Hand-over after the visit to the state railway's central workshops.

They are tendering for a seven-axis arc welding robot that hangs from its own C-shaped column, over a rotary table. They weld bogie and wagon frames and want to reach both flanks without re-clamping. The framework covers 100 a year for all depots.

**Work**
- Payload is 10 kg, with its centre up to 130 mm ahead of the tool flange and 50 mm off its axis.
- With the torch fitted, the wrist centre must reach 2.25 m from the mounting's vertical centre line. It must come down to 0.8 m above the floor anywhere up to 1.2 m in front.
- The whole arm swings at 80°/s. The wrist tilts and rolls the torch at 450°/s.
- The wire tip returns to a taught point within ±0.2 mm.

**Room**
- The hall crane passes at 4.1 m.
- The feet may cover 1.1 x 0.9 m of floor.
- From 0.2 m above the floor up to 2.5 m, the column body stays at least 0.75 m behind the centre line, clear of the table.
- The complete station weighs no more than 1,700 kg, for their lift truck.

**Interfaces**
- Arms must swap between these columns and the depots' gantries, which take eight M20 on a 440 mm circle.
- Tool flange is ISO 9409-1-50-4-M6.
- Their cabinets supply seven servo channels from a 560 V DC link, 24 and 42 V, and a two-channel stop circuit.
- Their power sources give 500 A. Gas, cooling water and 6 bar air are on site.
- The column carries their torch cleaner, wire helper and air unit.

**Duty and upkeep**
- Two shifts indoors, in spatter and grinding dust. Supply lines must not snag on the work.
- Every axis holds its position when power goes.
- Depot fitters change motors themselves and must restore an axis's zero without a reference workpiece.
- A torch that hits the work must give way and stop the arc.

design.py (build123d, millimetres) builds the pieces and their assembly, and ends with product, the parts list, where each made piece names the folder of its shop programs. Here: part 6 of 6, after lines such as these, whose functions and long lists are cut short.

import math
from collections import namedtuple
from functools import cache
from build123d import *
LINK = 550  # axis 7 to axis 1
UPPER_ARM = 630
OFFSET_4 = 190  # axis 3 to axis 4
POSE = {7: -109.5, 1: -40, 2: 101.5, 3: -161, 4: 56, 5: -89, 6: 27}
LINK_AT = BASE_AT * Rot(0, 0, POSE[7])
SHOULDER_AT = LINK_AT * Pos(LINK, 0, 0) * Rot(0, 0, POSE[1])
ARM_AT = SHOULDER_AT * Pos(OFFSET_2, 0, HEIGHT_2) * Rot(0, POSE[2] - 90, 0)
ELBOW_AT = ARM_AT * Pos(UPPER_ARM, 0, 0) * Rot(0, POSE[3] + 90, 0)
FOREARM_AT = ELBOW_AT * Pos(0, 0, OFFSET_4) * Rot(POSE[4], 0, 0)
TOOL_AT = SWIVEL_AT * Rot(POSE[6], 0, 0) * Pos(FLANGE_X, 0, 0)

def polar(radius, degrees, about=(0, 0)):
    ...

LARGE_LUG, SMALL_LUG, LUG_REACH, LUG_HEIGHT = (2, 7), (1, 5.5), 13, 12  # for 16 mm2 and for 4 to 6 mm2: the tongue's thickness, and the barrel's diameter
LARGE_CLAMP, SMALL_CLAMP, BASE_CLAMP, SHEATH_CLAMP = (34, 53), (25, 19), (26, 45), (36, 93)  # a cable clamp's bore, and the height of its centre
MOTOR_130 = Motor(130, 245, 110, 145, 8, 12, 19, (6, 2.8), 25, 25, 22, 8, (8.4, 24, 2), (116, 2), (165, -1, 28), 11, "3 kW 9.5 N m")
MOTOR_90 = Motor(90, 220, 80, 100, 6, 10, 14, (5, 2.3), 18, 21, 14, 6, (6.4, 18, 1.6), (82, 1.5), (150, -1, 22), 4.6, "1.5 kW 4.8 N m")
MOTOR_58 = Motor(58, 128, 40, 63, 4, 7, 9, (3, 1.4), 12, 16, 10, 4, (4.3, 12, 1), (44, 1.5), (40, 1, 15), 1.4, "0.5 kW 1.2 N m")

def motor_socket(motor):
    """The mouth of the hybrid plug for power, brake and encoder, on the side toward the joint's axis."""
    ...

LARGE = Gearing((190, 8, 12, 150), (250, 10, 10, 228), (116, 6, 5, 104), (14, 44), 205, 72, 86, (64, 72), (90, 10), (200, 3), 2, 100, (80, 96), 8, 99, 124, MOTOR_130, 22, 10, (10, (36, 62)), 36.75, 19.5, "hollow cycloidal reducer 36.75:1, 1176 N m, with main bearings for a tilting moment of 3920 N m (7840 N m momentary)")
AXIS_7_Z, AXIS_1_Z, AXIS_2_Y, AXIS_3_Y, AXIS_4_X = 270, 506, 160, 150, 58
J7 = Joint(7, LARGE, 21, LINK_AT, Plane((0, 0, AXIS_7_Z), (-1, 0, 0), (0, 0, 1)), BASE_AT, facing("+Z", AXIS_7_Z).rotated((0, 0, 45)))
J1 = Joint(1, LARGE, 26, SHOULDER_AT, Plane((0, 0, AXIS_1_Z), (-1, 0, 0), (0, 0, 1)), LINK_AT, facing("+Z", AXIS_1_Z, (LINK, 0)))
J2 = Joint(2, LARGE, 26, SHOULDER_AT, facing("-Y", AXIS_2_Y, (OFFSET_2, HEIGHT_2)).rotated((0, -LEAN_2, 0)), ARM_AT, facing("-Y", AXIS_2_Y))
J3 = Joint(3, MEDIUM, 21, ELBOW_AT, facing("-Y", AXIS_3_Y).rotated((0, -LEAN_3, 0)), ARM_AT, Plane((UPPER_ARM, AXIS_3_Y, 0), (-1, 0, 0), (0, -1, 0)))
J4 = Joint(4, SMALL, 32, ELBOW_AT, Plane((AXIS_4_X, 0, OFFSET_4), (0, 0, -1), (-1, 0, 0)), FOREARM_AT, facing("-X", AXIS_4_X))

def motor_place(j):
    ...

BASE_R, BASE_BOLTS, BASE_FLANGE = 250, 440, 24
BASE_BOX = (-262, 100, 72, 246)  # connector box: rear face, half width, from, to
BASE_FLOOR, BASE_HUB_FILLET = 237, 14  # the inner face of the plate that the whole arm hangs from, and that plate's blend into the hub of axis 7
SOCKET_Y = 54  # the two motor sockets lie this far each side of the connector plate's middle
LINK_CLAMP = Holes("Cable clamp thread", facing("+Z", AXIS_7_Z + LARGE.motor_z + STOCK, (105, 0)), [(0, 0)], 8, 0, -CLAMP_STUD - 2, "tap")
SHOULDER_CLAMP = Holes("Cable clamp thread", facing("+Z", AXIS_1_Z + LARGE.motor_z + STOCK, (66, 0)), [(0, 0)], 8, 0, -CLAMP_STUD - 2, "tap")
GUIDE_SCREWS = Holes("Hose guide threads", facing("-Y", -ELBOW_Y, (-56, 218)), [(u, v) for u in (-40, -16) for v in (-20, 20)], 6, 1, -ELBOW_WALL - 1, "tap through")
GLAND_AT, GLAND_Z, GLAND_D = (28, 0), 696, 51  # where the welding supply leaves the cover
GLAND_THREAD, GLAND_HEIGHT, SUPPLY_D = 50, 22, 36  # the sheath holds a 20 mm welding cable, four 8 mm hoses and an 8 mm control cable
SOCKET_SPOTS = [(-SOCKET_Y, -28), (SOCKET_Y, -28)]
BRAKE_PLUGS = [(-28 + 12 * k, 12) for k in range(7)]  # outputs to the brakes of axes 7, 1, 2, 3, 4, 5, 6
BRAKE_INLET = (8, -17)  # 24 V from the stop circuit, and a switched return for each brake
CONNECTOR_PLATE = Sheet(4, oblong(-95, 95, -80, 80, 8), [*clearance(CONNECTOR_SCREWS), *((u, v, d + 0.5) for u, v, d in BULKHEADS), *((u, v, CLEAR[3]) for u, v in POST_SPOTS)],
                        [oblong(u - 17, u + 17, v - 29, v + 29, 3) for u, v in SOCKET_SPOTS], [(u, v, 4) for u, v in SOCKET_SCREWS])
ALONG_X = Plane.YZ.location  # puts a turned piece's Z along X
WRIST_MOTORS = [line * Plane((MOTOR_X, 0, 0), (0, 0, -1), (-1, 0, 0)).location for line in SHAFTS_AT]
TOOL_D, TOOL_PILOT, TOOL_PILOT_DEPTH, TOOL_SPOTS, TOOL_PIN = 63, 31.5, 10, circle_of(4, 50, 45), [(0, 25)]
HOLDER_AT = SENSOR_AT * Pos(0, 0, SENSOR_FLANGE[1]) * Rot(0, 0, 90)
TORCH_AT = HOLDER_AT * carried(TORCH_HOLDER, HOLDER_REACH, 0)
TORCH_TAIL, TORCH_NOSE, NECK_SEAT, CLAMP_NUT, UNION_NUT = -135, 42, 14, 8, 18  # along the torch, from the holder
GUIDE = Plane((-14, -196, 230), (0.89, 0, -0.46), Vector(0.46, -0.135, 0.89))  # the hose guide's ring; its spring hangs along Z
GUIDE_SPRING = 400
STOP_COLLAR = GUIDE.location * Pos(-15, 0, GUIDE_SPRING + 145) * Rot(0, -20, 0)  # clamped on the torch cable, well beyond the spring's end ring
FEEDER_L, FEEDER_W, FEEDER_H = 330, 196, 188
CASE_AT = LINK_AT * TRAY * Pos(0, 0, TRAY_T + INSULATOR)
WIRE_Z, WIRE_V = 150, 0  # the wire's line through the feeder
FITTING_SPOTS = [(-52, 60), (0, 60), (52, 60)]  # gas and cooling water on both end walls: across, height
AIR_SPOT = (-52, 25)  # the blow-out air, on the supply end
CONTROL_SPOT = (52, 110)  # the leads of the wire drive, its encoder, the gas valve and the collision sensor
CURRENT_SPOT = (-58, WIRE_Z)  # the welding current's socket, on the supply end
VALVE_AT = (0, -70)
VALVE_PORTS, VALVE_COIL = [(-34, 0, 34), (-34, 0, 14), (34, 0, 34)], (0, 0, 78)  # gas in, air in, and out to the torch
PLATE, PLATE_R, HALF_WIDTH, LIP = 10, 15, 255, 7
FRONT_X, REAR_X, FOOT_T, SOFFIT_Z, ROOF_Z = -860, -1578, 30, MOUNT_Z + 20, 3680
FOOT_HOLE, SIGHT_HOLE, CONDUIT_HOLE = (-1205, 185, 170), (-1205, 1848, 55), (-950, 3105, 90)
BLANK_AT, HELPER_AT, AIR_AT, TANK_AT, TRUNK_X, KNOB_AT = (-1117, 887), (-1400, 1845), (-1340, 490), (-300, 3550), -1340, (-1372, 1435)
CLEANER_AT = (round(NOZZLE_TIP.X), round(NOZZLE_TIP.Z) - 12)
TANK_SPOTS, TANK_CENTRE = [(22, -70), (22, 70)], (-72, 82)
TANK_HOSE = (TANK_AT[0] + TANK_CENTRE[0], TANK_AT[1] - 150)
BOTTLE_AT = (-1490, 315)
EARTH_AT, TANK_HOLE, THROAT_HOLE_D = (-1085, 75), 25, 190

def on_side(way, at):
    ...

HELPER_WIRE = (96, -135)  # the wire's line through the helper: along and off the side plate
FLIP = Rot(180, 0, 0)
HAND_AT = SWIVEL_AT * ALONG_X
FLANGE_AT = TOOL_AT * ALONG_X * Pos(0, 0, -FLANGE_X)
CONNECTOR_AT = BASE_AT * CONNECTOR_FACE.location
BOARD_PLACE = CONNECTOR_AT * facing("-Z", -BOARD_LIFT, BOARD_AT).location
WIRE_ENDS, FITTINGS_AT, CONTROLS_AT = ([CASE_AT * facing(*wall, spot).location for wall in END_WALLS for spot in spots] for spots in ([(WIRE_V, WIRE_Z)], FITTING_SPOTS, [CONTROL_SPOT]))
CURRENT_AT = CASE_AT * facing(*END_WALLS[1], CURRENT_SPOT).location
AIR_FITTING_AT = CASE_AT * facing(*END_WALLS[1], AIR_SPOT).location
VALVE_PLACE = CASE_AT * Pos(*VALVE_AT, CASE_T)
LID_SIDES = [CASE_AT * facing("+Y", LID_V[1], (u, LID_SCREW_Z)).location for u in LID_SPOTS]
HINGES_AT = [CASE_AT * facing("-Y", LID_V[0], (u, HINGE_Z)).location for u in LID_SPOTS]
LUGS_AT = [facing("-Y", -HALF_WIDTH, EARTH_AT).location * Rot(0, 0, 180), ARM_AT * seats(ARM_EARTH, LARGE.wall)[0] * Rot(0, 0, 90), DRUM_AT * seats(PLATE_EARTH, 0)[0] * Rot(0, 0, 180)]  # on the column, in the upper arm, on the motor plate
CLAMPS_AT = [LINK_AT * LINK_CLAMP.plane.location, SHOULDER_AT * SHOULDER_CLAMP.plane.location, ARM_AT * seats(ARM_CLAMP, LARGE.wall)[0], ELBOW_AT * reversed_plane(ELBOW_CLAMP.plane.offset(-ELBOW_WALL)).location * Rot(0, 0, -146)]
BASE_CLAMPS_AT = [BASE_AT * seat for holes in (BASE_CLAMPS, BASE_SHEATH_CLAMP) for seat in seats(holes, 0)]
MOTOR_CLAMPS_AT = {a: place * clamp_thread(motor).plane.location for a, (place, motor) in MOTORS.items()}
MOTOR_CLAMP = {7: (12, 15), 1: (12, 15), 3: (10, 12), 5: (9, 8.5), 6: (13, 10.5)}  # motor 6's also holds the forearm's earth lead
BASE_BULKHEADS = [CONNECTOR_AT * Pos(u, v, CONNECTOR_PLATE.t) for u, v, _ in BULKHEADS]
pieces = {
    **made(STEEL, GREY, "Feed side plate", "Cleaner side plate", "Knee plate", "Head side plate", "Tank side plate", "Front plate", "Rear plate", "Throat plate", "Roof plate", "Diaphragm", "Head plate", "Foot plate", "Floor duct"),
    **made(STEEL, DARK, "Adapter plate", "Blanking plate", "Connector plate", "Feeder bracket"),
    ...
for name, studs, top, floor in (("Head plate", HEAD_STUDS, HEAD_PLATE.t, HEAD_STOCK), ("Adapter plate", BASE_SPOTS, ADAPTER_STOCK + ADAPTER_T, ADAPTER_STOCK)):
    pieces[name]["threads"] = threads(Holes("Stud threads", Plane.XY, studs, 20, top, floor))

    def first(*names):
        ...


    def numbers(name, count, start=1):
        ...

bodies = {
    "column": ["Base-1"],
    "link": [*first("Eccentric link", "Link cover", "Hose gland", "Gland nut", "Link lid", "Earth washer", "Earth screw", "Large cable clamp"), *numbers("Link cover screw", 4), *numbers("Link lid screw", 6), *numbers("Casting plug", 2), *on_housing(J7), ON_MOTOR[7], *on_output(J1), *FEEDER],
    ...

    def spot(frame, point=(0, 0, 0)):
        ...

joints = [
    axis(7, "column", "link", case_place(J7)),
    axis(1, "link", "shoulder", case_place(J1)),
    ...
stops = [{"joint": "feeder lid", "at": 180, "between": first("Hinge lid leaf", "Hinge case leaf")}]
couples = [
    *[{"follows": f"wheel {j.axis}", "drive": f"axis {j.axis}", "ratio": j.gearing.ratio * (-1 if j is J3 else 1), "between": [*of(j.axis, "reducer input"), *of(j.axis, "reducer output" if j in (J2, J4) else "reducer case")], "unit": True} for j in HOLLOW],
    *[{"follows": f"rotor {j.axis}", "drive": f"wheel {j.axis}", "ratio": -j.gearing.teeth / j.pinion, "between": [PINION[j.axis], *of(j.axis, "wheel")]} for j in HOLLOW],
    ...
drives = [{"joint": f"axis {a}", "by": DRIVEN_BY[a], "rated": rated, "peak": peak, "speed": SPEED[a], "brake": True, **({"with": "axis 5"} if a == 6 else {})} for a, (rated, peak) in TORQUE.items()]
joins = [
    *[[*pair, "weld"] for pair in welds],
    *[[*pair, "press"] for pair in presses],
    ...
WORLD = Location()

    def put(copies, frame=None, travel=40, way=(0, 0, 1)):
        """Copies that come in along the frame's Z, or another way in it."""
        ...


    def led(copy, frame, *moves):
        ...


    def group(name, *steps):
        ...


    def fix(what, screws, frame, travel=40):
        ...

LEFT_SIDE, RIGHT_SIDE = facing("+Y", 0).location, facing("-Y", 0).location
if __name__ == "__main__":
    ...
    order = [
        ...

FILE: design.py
        *[put([f"Hinge case leaf-{k}", f"Hinge lid leaf-{k}"], HINGES_AT[0], 20) for k in (1, 2)], put(numbers("Hinge screw", 8), HINGES_AT[0], 20), put(numbers("Feeder lid screw", 2), LID_SIDES[0], 14),
        *fix(first("Hose guide", "Hose guide sleeve"), numbers("Hose guide screw", 4), ELBOW_AT * GUIDE_SCREWS.plane.location, 20), put("Stop collar-1", ELBOW_AT * STOP_COLLAR),
        group("torch extension", put("Torch extension-1"), put("Diamond pin-2", HAND_AT)),
        group("torch holder", put("Torch holder-1"), put(["Locating pin-5", "Diamond pin-3"], HOLDER_AT * FLIP, 20), put(["Locating pin-6", "Diamond pin-4"], TORCH_AT * FLIP, 20)),
        put("@torch extension", HAND_AT), *[led(f"Extension screw-{k + 1}", FLANGE_AT, (0, 0, 20), (u, v, 0)) for k, (u, v) in enumerate(TOOL_SPOTS)],
        *fix(first("Collision sensor", "Collision sensor housing", "Collision sensor spring"), numbers("Sensor screw", 4), HAND_AT, 120), *fix("@torch holder", numbers("Holder screw", 4), HAND_AT, 80),
        put(first("Torch body", "Torch handle"), TORCH_AT * FLIP, 60), put("Torch clamp nut-1", TORCH_AT), put(first("Torch neck", "Torch nut", "Gas nozzle"), TORCH_AT),

        *fix("Floor duct-1", numbers("Duct screw", 2), ALONG_X),
        *fix("Blanking plate-1", numbers("Blanking screw", 4), RIGHT_SIDE), *fix(first("Wire helper", "Wire helper box"), numbers("Helper screw", 4), RIGHT_SIDE),
        *fix(first("Air unit", "Air unit knobs"), numbers("Air unit screw", 2), RIGHT_SIDE),
        group("cleaner", put(first("Cleaner frame", "Cleaner box", "Cleaner wire cutter", "Cleaner tray"))),
        led("@cleaner", WORLD, (0, 0, -60), (0, 300, 0)), put(numbers("Cleaner screw", 3), LEFT_SIDE),
        *fix("Trunking-1", numbers("Trunking screw", 2), LEFT_SIDE, 60), *fix("Setting pin-1", numbers("Setting pin screw", 2), LEFT_SIDE),
        *fix(first("Air tank", "Air tank bracket"), numbers("Tank screw", 2), LEFT_SIDE), put("Spray bottle-1", WORLD), *fix("Earth lug-1", "Earth screw-2", RIGHT_SIDE),
    ]

    def via(body, frame, *points):
        return [(body, Vector(spot(frame, point))) for point in points]

    def laid(d, finish, *legs, bend=3.7):
        """A cable that runs straight between corners, and round each corner in an arc."""
        path, radius = [corner for leg in legs for corner in leg], bend * d
        ways = [(b - a).normalized() for (_, a), (_, b) in zip(path, path[1:])]
        through = [(*path[0], ways[0])]
        for (body, at), before, after in zip(path[1:], ways, ways[1:]):
            half = math.radians(before.get_angle(after)) / 2
            if half > 0.2:
                through += [(body, at - before * radius * math.tan(half), before), (body, at + (after - before).normalized() * radius * (1 / math.cos(half) - 1), before + after), (body, at + after * radius * math.tan(half), after)]
            else:
                through.append((body, at, before + after))
        return {"d": d, "finish": finish, "through": [[body, list(at), list(way.normalized())] for body, at, way in (*through, (*path[-1], ways[-1]))]}

    def hung(d, finish, *legs):
        """A hose that curves freely through its points; the first two and the last two give only its ends and their directions."""
        path = [point for leg in legs for point in leg]
        spans = [(b - a).normalized() for (_, a), (_, b) in zip(path, path[1:])]
        path, ends = [path[0], *path[2:-2], path[-1]], (spans[0], spans[-1])
        spans = [b - a for (_, a), (_, b) in zip(path, path[1:])]
        ways = [ends[0], *(a.normalized() * b.length + b.normalized() * a.length for a, b in zip(spans, spans[1:])), ends[1]]
        return {"d": d, "finish": finish, "through": [[body, list(at), list(way.normalized())] for (body, at), way in zip(path, ways)]}

    def out_of(body, frame, z, way=1, at=(0, 0)):
        return via(body, frame, (*at, z), (*at, z + way))

    def into(body, frame, z, way=1, at=(0, 0)):
        return out_of(body, frame, z, way, at)[::-1]

    def to_motor(body, place, motor, lead):
        x, y, z = motor_socket(motor)
        return via(body, place, (x, y, z + motor.socket[1] * lead), (x, y, z))

    # For each motor's cable and each earth lead: its diameter, its pins in the base's sockets, its place in the sleeve of axis 7, and its place in the two large clamps.
    HARNESS = {7: (12, (-SOCKET_Y, -46), (-7, 24), None), 1: (12, (-SOCKET_Y, -28), (5, 19), (-9, 6)), 2: (12, (-SOCKET_Y, -10), (5, -19), (-9, -6)), 3: (10, (SOCKET_Y, -46), (13, -6), (2, -11.5)),
               4: (9, (SOCKET_Y, -33), (13, 5), (2, 12)), 5: (9, (SOCKET_Y, -22), (23, -5), (10.5, -5)), 6: (9, (SOCKET_Y, -11), (23, 5), (10.5, 5)),
               "upper arm": (4, (-SOCKET_Y - 11, -37), (-5, -22), (1, -2.5)), "forearm": (4, (SOCKET_Y + 11, -37), (18, 0), (1, 2.5))}
    IN_BASE = {7: (0, -7), 1: (6, 3.5), 2: (-6, 3.5), "upper arm": (9, -5.5), 3: (5, -5.5), 4: (-5, -5.5), 5: (5, 5), 6: (-5, 5), "forearm": (-11, 0)}  # in the base's two clamps
    IN_ARM = {3: (-5, 5), 4: (5, 5), 5: (-5, -5), 6: (5, -5), "upper arm": (10.5, 0), "forearm": (-10.5, 0)}  # two layers: across the upper arm, and off its floor
    IN_ELBOW = {4: (0, -5.5), 5: (-5, 3.5), 6: (5, 3.5), "forearm": (8.5, -5)}  # in the elbow's clamp
    PIN_Z, SUPPLY_SPOT = CONNECTOR_PLATE.t - 22, (-13, 0)

    def through_clamp(body, place, clamp, across, up, half=10):
        return via(body, place, *((x, across, clamp[1] + up) for x in (-half, half)))

    def motor_cable(a):
        """The cable of that axis' motor, or that link's earth lead."""
        d, pins, (u, v), clamped = HARNESS[a]
        colour = ORANGE_CABLE if a in POSE else EARTH_CABLE
        legs = [via("column", CONNECTOR_AT, (*pins, PIN_Z), (*pins, -75)), through_clamp("column", BASE_CLAMPS_AT[pins[0] > 0], BASE_CLAMP, *IN_BASE[a], 22), via("column", LINK_AT, (u, v, 197 - IN_BASE[a][1]), (u, v, 255))]
        if a == 7:
            return laid(d, colour, *legs, via("link", LINK_AT, (u, v, 410), (-34, 24, 455)), to_motor("link", motor_place(J7), MOTOR_130, 50))
        (p, q), (link_z, shoulder_z) = clamped, (holes.plane.origin.Z + LARGE_CLAMP[1] - clamped[0] for holes in (LINK_CLAMP, SHOULDER_CLAMP))
        legs += [via("link", LINK_AT, (u, v, link_z)), through_clamp("link", CLAMPS_AT[0], LARGE_CLAMP, q, -p), via("link", LINK_AT, (LINK + p, q, link_z))]
        if a == 1:
            return laid(d, colour, *legs, via("shoulder", SHOULDER_AT, (p, q, 650)), to_motor("shoulder", motor_place(J1), MOTOR_130, 75))
        legs += [via("shoulder", SHOULDER_AT, (p, q, shoulder_z)), through_clamp("shoulder", CLAMPS_AT[1], LARGE_CLAMP, q, -p), via("shoulder", SHOULDER_AT, (100, q, shoulder_z))]
        if a == 2:
            return laid(d, colour, *legs, via("shoulder", SHOULDER_AT, (180, -50, 712), (300, -66, 815)), to_motor("shoulder", motor_place(J2), MOTOR_130, 56))
        s, t = IN_ARM[a]
        legs += [via("shoulder", SHOULDER_AT, (178, s - 15, 712 + t), (322, s - 25, 836 + t)), via("shoulder", ARM_AT, (-10 - t, -30 + s, s), (-10 - t, 30, s)),
                 via("upper arm", ARM_AT, (-10 - t, AXIS_2_Y + LARGE.wall + SMALL_CLAMP[1] + t, s)), through_clamp("upper arm", CLAMPS_AT[2], SMALL_CLAMP, -s, t)]
        if a == "upper arm":
            return laid(d, colour, *legs, via("upper arm", ARM_AT, (78, 201, s), (72, 214, 46)), via("upper arm", LUGS_AT[1], (LUG_REACH, 0, 32), (LUG_REACH, 0, LUG_HEIGHT)))
        legs += [via("upper arm", ARM_AT, (96, 195.5 + t, s), (160, 195.5 + t, s), (260, 186 + t, s), (UPPER_ARM + t, 189 + t, s))]
        if a == 3:
            return laid(d, colour, *legs, via("elbow", ARM_AT, (UPPER_ARM + t, 30, s)), to_motor("elbow", motor_place(J3), MOTOR_90, 40))
        y, x = {4: (-60, -162), 5: (-50, -149), 6: (-40, -159), "forearm": (-32, -166)}[a]
        legs += [via("elbow", ARM_AT, (UPPER_ARM + t, y + 20, s)), via("elbow", ELBOW_AT, (14, y - 8, 66)), through_clamp("elbow", CLAMPS_AT[3], SMALL_CLAMP, *IN_ELBOW[a])]
        if a == 4:
            return laid(d, colour, *legs, via("elbow", ELBOW_AT, (x, y - 14, 186)), to_motor("elbow", motor_place(J4), MOTOR_58, 100))
        side = {5: 1, 6: -1, "forearm": 0}[a]
        at = (4.8 * side, OFFSET_4 + (2.5 if side else 9))
        legs += [via("elbow", ELBOW_AT, (x, -72, 176), (x, -72, 270), (x, at[0], 270), (x, *at), (-15, *at)), via("forearm", ELBOW_AT, (76, *at))]
        if a == "forearm":
            return laid(d, colour, *legs, via("forearm", FOREARM_AT, (100, -4, -37), (122, -22, -42)), through_clamp("forearm", MOTOR_CLAMPS_AT[6], MOTOR_CLAMP[6], 0, 4.5, -7), via("forearm", LUGS_AT[2], (LUG_REACH, 0, 26), (LUG_REACH, 0, LUG_HEIGHT)))
        return laid(d, colour, *legs, via("forearm", FOREARM_AT, (103, side * 10, side * 32)), to_motor("forearm", WRIST_MOTORS[a - 5], MOTOR_58, 35))

    def brake_lead(d, plug, pins, reach):
        return laid(d, "black rubber", via("column", BOARD_PLACE, (*plug, 8), (*plug, reach)), via("column", CONNECTOR_AT, (*pins, -reach - 14), (*pins, PIN_Z)))

    def from_sheath(d, colour, offset, way, socket, z):
        """A hose or cable of the welding supply, from the end of its sheath to the feeder."""
        x, y, high = SHEATH_END
        return hung(d, colour, out_of("link", LINK_AT, high, -1, (x + offset[0], y + offset[1])), via("link", LINK_AT, *way), via("link", socket, (0, 0, z + 85)), into("link", socket, z))

    def to_sheath(d, colour, bulkhead, z, sheath, offset):
        """A hose or cable between a bulkhead of the connector plate and the end of a sheath, at that height over the plate."""
        way = math.copysign(1, z)
        return hung(d, colour, out_of("column", bulkhead, z, way), into("column", CONNECTOR_AT * Pos(*sheath), 0, -way, offset))

    def to_cell(x, d):
        """The run over the floor toward the cabinet, the power source and the air main, where the drawing ends."""
        return via("column", WORLD, (x, -520, d / 2), (x, -700, d / 2))

    def supply_cable(k, d, plug, z, straight):
        y, x = spot(plug)[1], FOOT_HOLE[0] + 40 * (1 - k)
        return laid(d, "black rubber", via("column", plug, (0, 0, z), (0, 0, z + straight)), via("column", WORLD, (-610, y * 0.8, 3090), (-800, y * 0.8, 3190), (x, y, 2900), (x, y + 40, 170), (x * 0.8 - 241, -330, 170)), to_cell(x, d))

    # Supply, from the cabinet, whose two-channel stop circuit takes away torque, drops the brakes and stops the arc:
    #   560 V DC link, 40 A, behind seven servo drivers; 24 V, 6 A for the brakes; 24 V, 2 A for encoders and sensors;
    #   42 V, 5 A for the wire drive; welding current to 500 A; shielding gas, cooling water, and air at 6 bar.
    # Supply cable 1 -> socket 1 -> motors 7, 1, 2: drivers of 7 A rated, 21 A peak; hybrid cables of 12 mm, 4 x 1.5 mm2.
    # Supply cable 2 -> socket 2 -> motor 3: 4 A, 12 A peak, 10 mm; motors 4, 5, 6: 1.5 A, 4.5 A peak, 9 mm; all 4 x 0.75 mm2.
    # Each hybrid cable also has a screened pair for its encoder, to the same driver, and a pair for its brake.
    # The cables are made for 360 degrees of twist a metre. Each is clamped on both sides of every joint that it passes, and takes under 300 between its clamps.
    # The loop behind motor 4 adds to the length that axis 4 twists, and lets the motor plate come forward until the plugs of motors 5 and 6 are free; they pass the sleeve one after the other.
    # 24 V from the stop circuit -> socket 2 -> brake board (a fuse and a 33 V suppressor a brake) -> brake pair -> socket 2 -> that driver's brake output; each brake opens alone, and closes fast.
    # Earth: the fourth core of each motor earths its link; the column, the upper arm and the forearm have a lead (4 mm2 in the robot) and a screw of their own.
    # Supply cable 3 -> the connector plate's bulkheads -> axis 7 -> link cover -> feeder: welding current on 120 mm2, gas, water out and back, blow-out air, and a 12-core control cable.
    # Control cable: the wire drive's motor (2 cores) and encoder (4), the gas valve (2), the collision sensor's contact (2).
    # In the feeder the current goes from its socket to the torch socket. It returns through the work, on the table's own cable.
    # The torch cable takes current and wire on to the torch. In its sheath run the gas and water hoses, and the two-core lead of the collision sensor's contact, which is in the stop circuit.
    # The air unit feeds the wire helper, the cleaner and the tank. The tank's valve blows the nozzle clear through a hose of its own, which joins the gas behind the check valves in the feeder.
    # The cleaner's valves and the tank's, 24 V, 0.2 A each, hang on the cabinet's outputs. The green conduit starts over the cell's wire drum.
    ORANGE_CABLE, EARTH_CABLE, GREEN = "#e07818 plastic", "#7fa826 plastic", "#12a08a plastic"

    GUIDE_AT, HELPER_LINE = ELBOW_AT * GUIDE.location, Pos(HELPER_AT[0] + HELPER_WIRE[0], HELPER_WIRE[1] - HALF_WIDTH, HELPER_AT[1])
    AIR_LINE, HELPER_BOX, SHEATH_END = on_side(-1, AIR_AT), on_side(-1, HELPER_AT), (-241, -120, 602)
    HOSE_COLOURS = ("#8d9094 plastic", "#1f4fb0 plastic", "#b02820 plastic", "black rubber")  # gas, water out, water back, air
    OUTER_SHEATH, INNER_SHEATH = (0, -20, 150), (0, sum(BASE_BOX[2:]) / 2 - BASE_FLOOR + SHEATH_CLAMP[1], -112)  # where the welding supply's sheaths end, each side of the connector plate
    # The lines in those sheaths, in the order of the bulkheads: diameter, colour, the bulkhead's two ends, and the place in the sheath.
    WELD_LINES = [(20, "black rubber", (45, -28), (0, 6)), (8, "black rubber", (26, -12), (0, -13)), *((8, colour, (26, -10), polar(13, angle)) for colour, angle in zip(HOSE_COLOURS, (-52, -14, 194, 232)))]
    SUPPLY_END, TORCH_END = 10 - FEEDER_L / 2, FEEDER_L / 2 - 10  # the fittings' ends inside the feeder
    TORCH_WAY = [*via("link", WORLD, (-340, 63, 2164)), *via("shoulder", WORLD, (-378, 151, 2031), (-437, 252, 1962)), *via("elbow", WORLD, (-500, 364, 1936)),
                 *via("elbow", ELBOW_AT * STOP_COLLAR, (0, 0, 10), (0, 0, -10)), *via("elbow", GUIDE_AT, (0, 0, GUIDE_SPRING + 6), (0, 0, GUIDE_SPRING - 30), (0, 0, 200), (0, 0, 60), (0, 0, 0)),
                 *via("elbow", ELBOW_AT, (-25, -186, 165), (12, -171, 85), (112, -130, 14), (260, -55, -20), (410, 30, -30)), *via("forearm", ELBOW_AT, (583, 78, -41), (770, 72, -20), (868, 24, 20))]
    cables = [
        *[motor_cable(a) for a in HARNESS],
        laid(6, EARTH_CABLE, via("column", LUGS_AT[0], (LUG_REACH, 0, LUG_HEIGHT), (LUG_REACH, 0, 140)), to_cell(EARTH_AT[0] - LUG_REACH, 6)),
        brake_lead(6, BRAKE_INLET, (SOCKET_Y, -4), 48), *[brake_lead(3, plug, HARNESS[a][1], 26) for plug, a in zip(BRAKE_PLUGS, POSE)],
        *[supply_cable(k, 24, CONNECTOR_AT * Pos(*at, CONNECTOR_PLATE.t), 100, 110) for k, at in enumerate(SOCKET_SPOTS)], supply_cable(2, SUPPLY_D, CONNECTOR_AT * Pos(*OUTER_SHEATH), 0, 45),
        *[to_sheath(d, colour, bulkhead, outer, OUTER_SHEATH, offset) for (d, colour, (outer, _), offset), bulkhead in zip(WELD_LINES[:-1], BASE_BULKHEADS)],
        *[to_sheath(d, colour, bulkhead, inner, INNER_SHEATH, offset) for (d, colour, (_, inner), offset), bulkhead in zip(WELD_LINES, BASE_BULKHEADS)],
        laid(SUPPLY_D, "black rubber", via("column", CONNECTOR_AT, INNER_SHEATH), via("column", BASE_CLAMPS_AT[2], (10, 0, SHEATH_CLAMP[1])), via("column", LINK_AT, (*SUPPLY_SPOT, BASE_FLOOR - SHEATH_CLAMP[1]), (*SUPPLY_SPOT, 300)),
             via("link", LINK_AT, (*SUPPLY_SPOT, 400), (*SUPPLY_SPOT, 480), (*GLAND_AT, 630), (*GLAND_AT, GLAND_Z - 14), (*GLAND_AT, GLAND_Z + GLAND_HEIGHT)), bend=3.1),
        laid(SUPPLY_D, "black plastic", via("link", LINK_AT, (*GLAND_AT, GLAND_Z + GLAND_HEIGHT), (48, -12, 985), (-228, -108, 975), SHEATH_END)),
        *[from_sheath(8, colour, polar(12, angle), [(-285, -125 + dy, 480), (-310 + dy, -190, 385)], fitting, 26)
          for colour, angle, dy, fitting in zip(HOSE_COLOURS, (180, 141, 102, 219), (-12, 0, 12, -22), (*FITTINGS_AT[3:], AIR_FITTING_AT))],
        from_sheath(20, "black rubber", (6, 0), [(-280, -130, 500), (-348, -215, 410)], CURRENT_AT, 45),
        from_sheath(8, "black rubber", polar(12, 258), [(-296, -140, 500), (-322, -200, 425)], CONTROLS_AT[1], 26),
        *[laid(7, "black rubber", via("link", CASE_AT, (SUPPLY_END, v, z), (-120, v, z), (-85, way, z + 52), (85, way, z + 52), (120, v, z), (TORCH_END, v, z))) for (v, z), way in zip(FITTING_SPOTS[1:], (-48, 66))],
        *[laid(7, "black rubber", via("link", CASE_AT, (end, *wall), (0.8 * end, *wall)), via("link", VALVE_PLACE, (2 * x, y, z), (x, y, z)))
          for end, wall, (x, y, z) in zip((SUPPLY_END, SUPPLY_END, TORCH_END), (FITTING_SPOTS[0], AIR_SPOT, FITTING_SPOTS[0]), VALVE_PORTS)],
        laid(20, "black rubber", via("link", CASE_AT, (28 - FEEDER_L / 2, *CURRENT_SPOT), (55, *CURRENT_SPOT), (112, WIRE_V - 6, WIRE_Z))),
        laid(6, "black rubber", via("link", CASE_AT, (SUPPLY_END + 2, *CONTROL_SPOT), (-125, *CONTROL_SPOT), (-75, 48, 78), (-32, 48, 72))),
        laid(4, "black rubber", via("link", CASE_AT, (SUPPLY_END + 2, *CONTROL_SPOT), (-130, *CONTROL_SPOT), (-125, VALVE_AT[1], 122), (*VALVE_AT, 110)), via("link", VALVE_PLACE, VALVE_COIL)),
        laid(4, "black rubber", via("link", CASE_AT, (SUPPLY_END + 2, *CONTROL_SPOT), (-125, *CONTROL_SPOT), (-85, 48, 135), (85, 48, 135), (125, *CONTROL_SPOT), (TORCH_END - 2, *CONTROL_SPOT))),
        *[hung(8, "black rubber", out_of("link", fitting, 26), via("link", WORLD, (-322 + dx, -2, 2310)), TORCH_WAY, into("torch", TORCH_AT, TORCH_TAIL, -1, (dx, 0))) for fitting, dx in zip(FITTINGS_AT, (-8, 0, 8))],
        hung(30, "black rubber", out_of("link", WIRE_ENDS[0], 56), TORCH_WAY, into("torch", TORCH_AT, TORCH_TAIL, -1)),
        hung(5, "black rubber", out_of("link", CONTROLS_AT[0], 26), via("link", WORLD, (-334, 50, 2205)), TORCH_WAY, via("torch", TORCH_AT, (-12, 0, -175), (-34, 0, -125), (-50, 0, -85)), via("torch", HOLDER_AT, (92, 0, 1), (44, 0, -7), (43, 0, -7))),
        hung(18, GREEN, via("column", WORLD, (-1285, -325, 1040), (-1285.05, -325.2, 1041), (-1297, -374, 1344)), into("column", HELPER_LINE, -150, -1)),
        hung(18, GREEN, out_of("column", HELPER_LINE, 150), via("column", WORLD, (-1337, -438, 2480), (-1289, -450, 2743), (-1207, -410, 2951), (-1081, -345, 3080), (-950, -250, 3105), (-860, -100, 3130), (-669, -45, 3090), (-540, -130, 2900)),
             via("link", WORLD, (-492, -281, 2716), (-519, -409, 2745), (-467, -495, 2810), (-375, -517, 2881), (-250, -470, 2935)), into("link", WIRE_ENDS[1], 36)),
        hung(12, "black rubber", out_of("column", HELPER_BOX, -155, -1, (-100, -50)), via("column", HELPER_BOX, (-165, -45, -250), (-130, -45, -370), (-40, -50, -330)), into("column", HELPER_BOX, -155, -1, (-20, -50))),
        laid(10, "black rubber", via("column", WORLD, (TRUNK_X - 11, 279, CLEANER_AT[1] - 325), (TRUNK_X - 11, 279, 205), (FOOT_HOLE[0] - 20, 345, 135), (FOOT_HOLE[0] + 26, 200, 130), (FOOT_HOLE[0] + 26, -340, 130)), to_cell(FOOT_HOLE[0] + 65, 10)),
        laid(13, "black rubber", via("column", AIR_LINE, (-118, -53, 0), (-175, -53, 0), (-175, -130, -477)), via("column", WORLD, (AIR_AT[0] - 175, -700, 13))),
        laid(6, "black rubber", via("column", AIR_LINE, (4, -53, 36), (45, -53, 36), (45, -14, 110)), via("column", HELPER_BOX, (-5, -14, -400), (-5, -14, -147))),
        laid(4, "black rubber", via("column", WORLD, (*BOTTLE_AT, FOOT_T + 315), (*BOTTLE_AT, 420), (CLEANER_AT[0] - 195, 279, 600), (CLEANER_AT[0] - 195, 279, CLEANER_AT[1] - 325))),
        laid(8, "black rubber", via("column", on_side(1, TANK_AT), (-175, 40, -105), (-175, 40, -245)), via("column", BASE_BULKHEADS[-1], (-110, -22, 150), (-10, -22, 95), (0, 0, 55), (0, 0, 26))),
        laid(10, "black rubber", via("column", AIR_LINE, (4, -53, 0), (150, -80, 0), (140, -80, -260)), via("column", WORLD, (FOOT_HOLE[0] + 20, 150, 235), (FOOT_HOLE[0] + 10, 345, 215), (TRUNK_X + 11, 279, 170), (TRUNK_X + 11, 279, CLEANER_AT[1] - 325))),
        laid(8, "black rubber", via("column", AIR_LINE, (4, -53, 22), (175, -80, 22), (165, -80, -285)), via("column", WORLD, (FOOT_HOLE[0] + 45, 120, 215), (FOOT_HOLE[0] + 45, 120, 2950), (-800, 120, 3450), (TANK_HOSE[0] - 90, 120, 3420)),
             via("column", on_side(1, TANK_HOSE), (0, -110, 0), (0, 12, 0), (0, 39, -20), (0, TANK_CENTRE[1], -20), (0, TANK_CENTRE[1], 15))),
        laid(4, "black rubber", via("column", on_side(1, TANK_AT), (-175, 55, 25), (-175, 85, 25), (-175, 85, -150)), via("column", on_side(1, TANK_HOSE), (-7, 36, 0), (-7, -100, 0)),
             via("column", WORLD, (TANK_HOSE[0] - 90, 130, 3420), (-800, 130, 3450), (FOOT_HOLE[0] + 45, 130, 2950), (FOOT_HOLE[0] + 45, 130, 260), (FOOT_HOLE[0] + 40, 60, 135), (FOOT_HOLE[0] + 38, -340, 135)), to_cell(FOOT_HOLE[0] + 78, 4)),
    ]

    # Axis 1 keeps the elbow toward the feeder, so that the 3 m torch cable always has slack.
    PROGRAM = [
        (0.4, -109.5, -40, 107.4, -163.2, 53, -92.7, 28.5), (0.5, -106.5, -26, 114, -165, 44.5, -100.5, 29), (1.3, -39.5, 9, 126, -159.5, 17.5, -98, 17.5), (0.6, -29.5, 7.2, 109.2, -160.2, 2.3, -62.4, 22.9),
        (0.6, -14.5, -0.8, 113.4, -169.9, -3.4, -57.6, 18.4), (0.6, 0.5, -5.8, 115.6, -174.7, -7.1, -54.2, 12.1), (0.6, 15.5, -10, 115.2, -173.3, -10, -54.1, 4.5), (0.6, 30.5, -15.7, 111.7, -165.2, -13.4, -57.5, -2.9),
        (0.6, 40.5, -30.6, 111.4, -164.3, -27.5, -49.7, -62.7), (0.6, 35.5, -26.3, 106.8, -154.4, -32.9, -42.3, -66), (1.2, 40, -80, 80, -90, 0, -90, 0),
    ]
    show = [{"move": {f"axis {a}": round(angle - POSE[a], 1) for a, angle in zip(POSE, angles)}, "seconds": seconds, "steady": 4 <= k <= 9} for k, (seconds, *angles) in enumerate(PROGRAM)]

    product = {
        "name": "Seven-axis arc welding robot on a C-column",
        "yearly": 100,
        "pieces": pieces,
        "bodies": bodies,
        "joins": joins,
        "joints": joints,
        "stops": stops,
        "couples": couples,
        "drives": drives,
        "tools": [{"on": "Tool flange-1", "at": spot(TOOL_AT), "payload_kg": 10}],
        "cables": cables,
        "order": order,
        "show": show,
        "stands": False,
        "part_of": "robot welding cell",
        "mounted": [*numbers("Foot plate", 2), *numbers("Anchor", 10)],
        "spec": {
            "grams": 1_495_000,
            "mates": [["Tool flange-1", "PCD 50"], ["Base-1", f"PCD {BASE_BOLTS}"]],
        },
    }
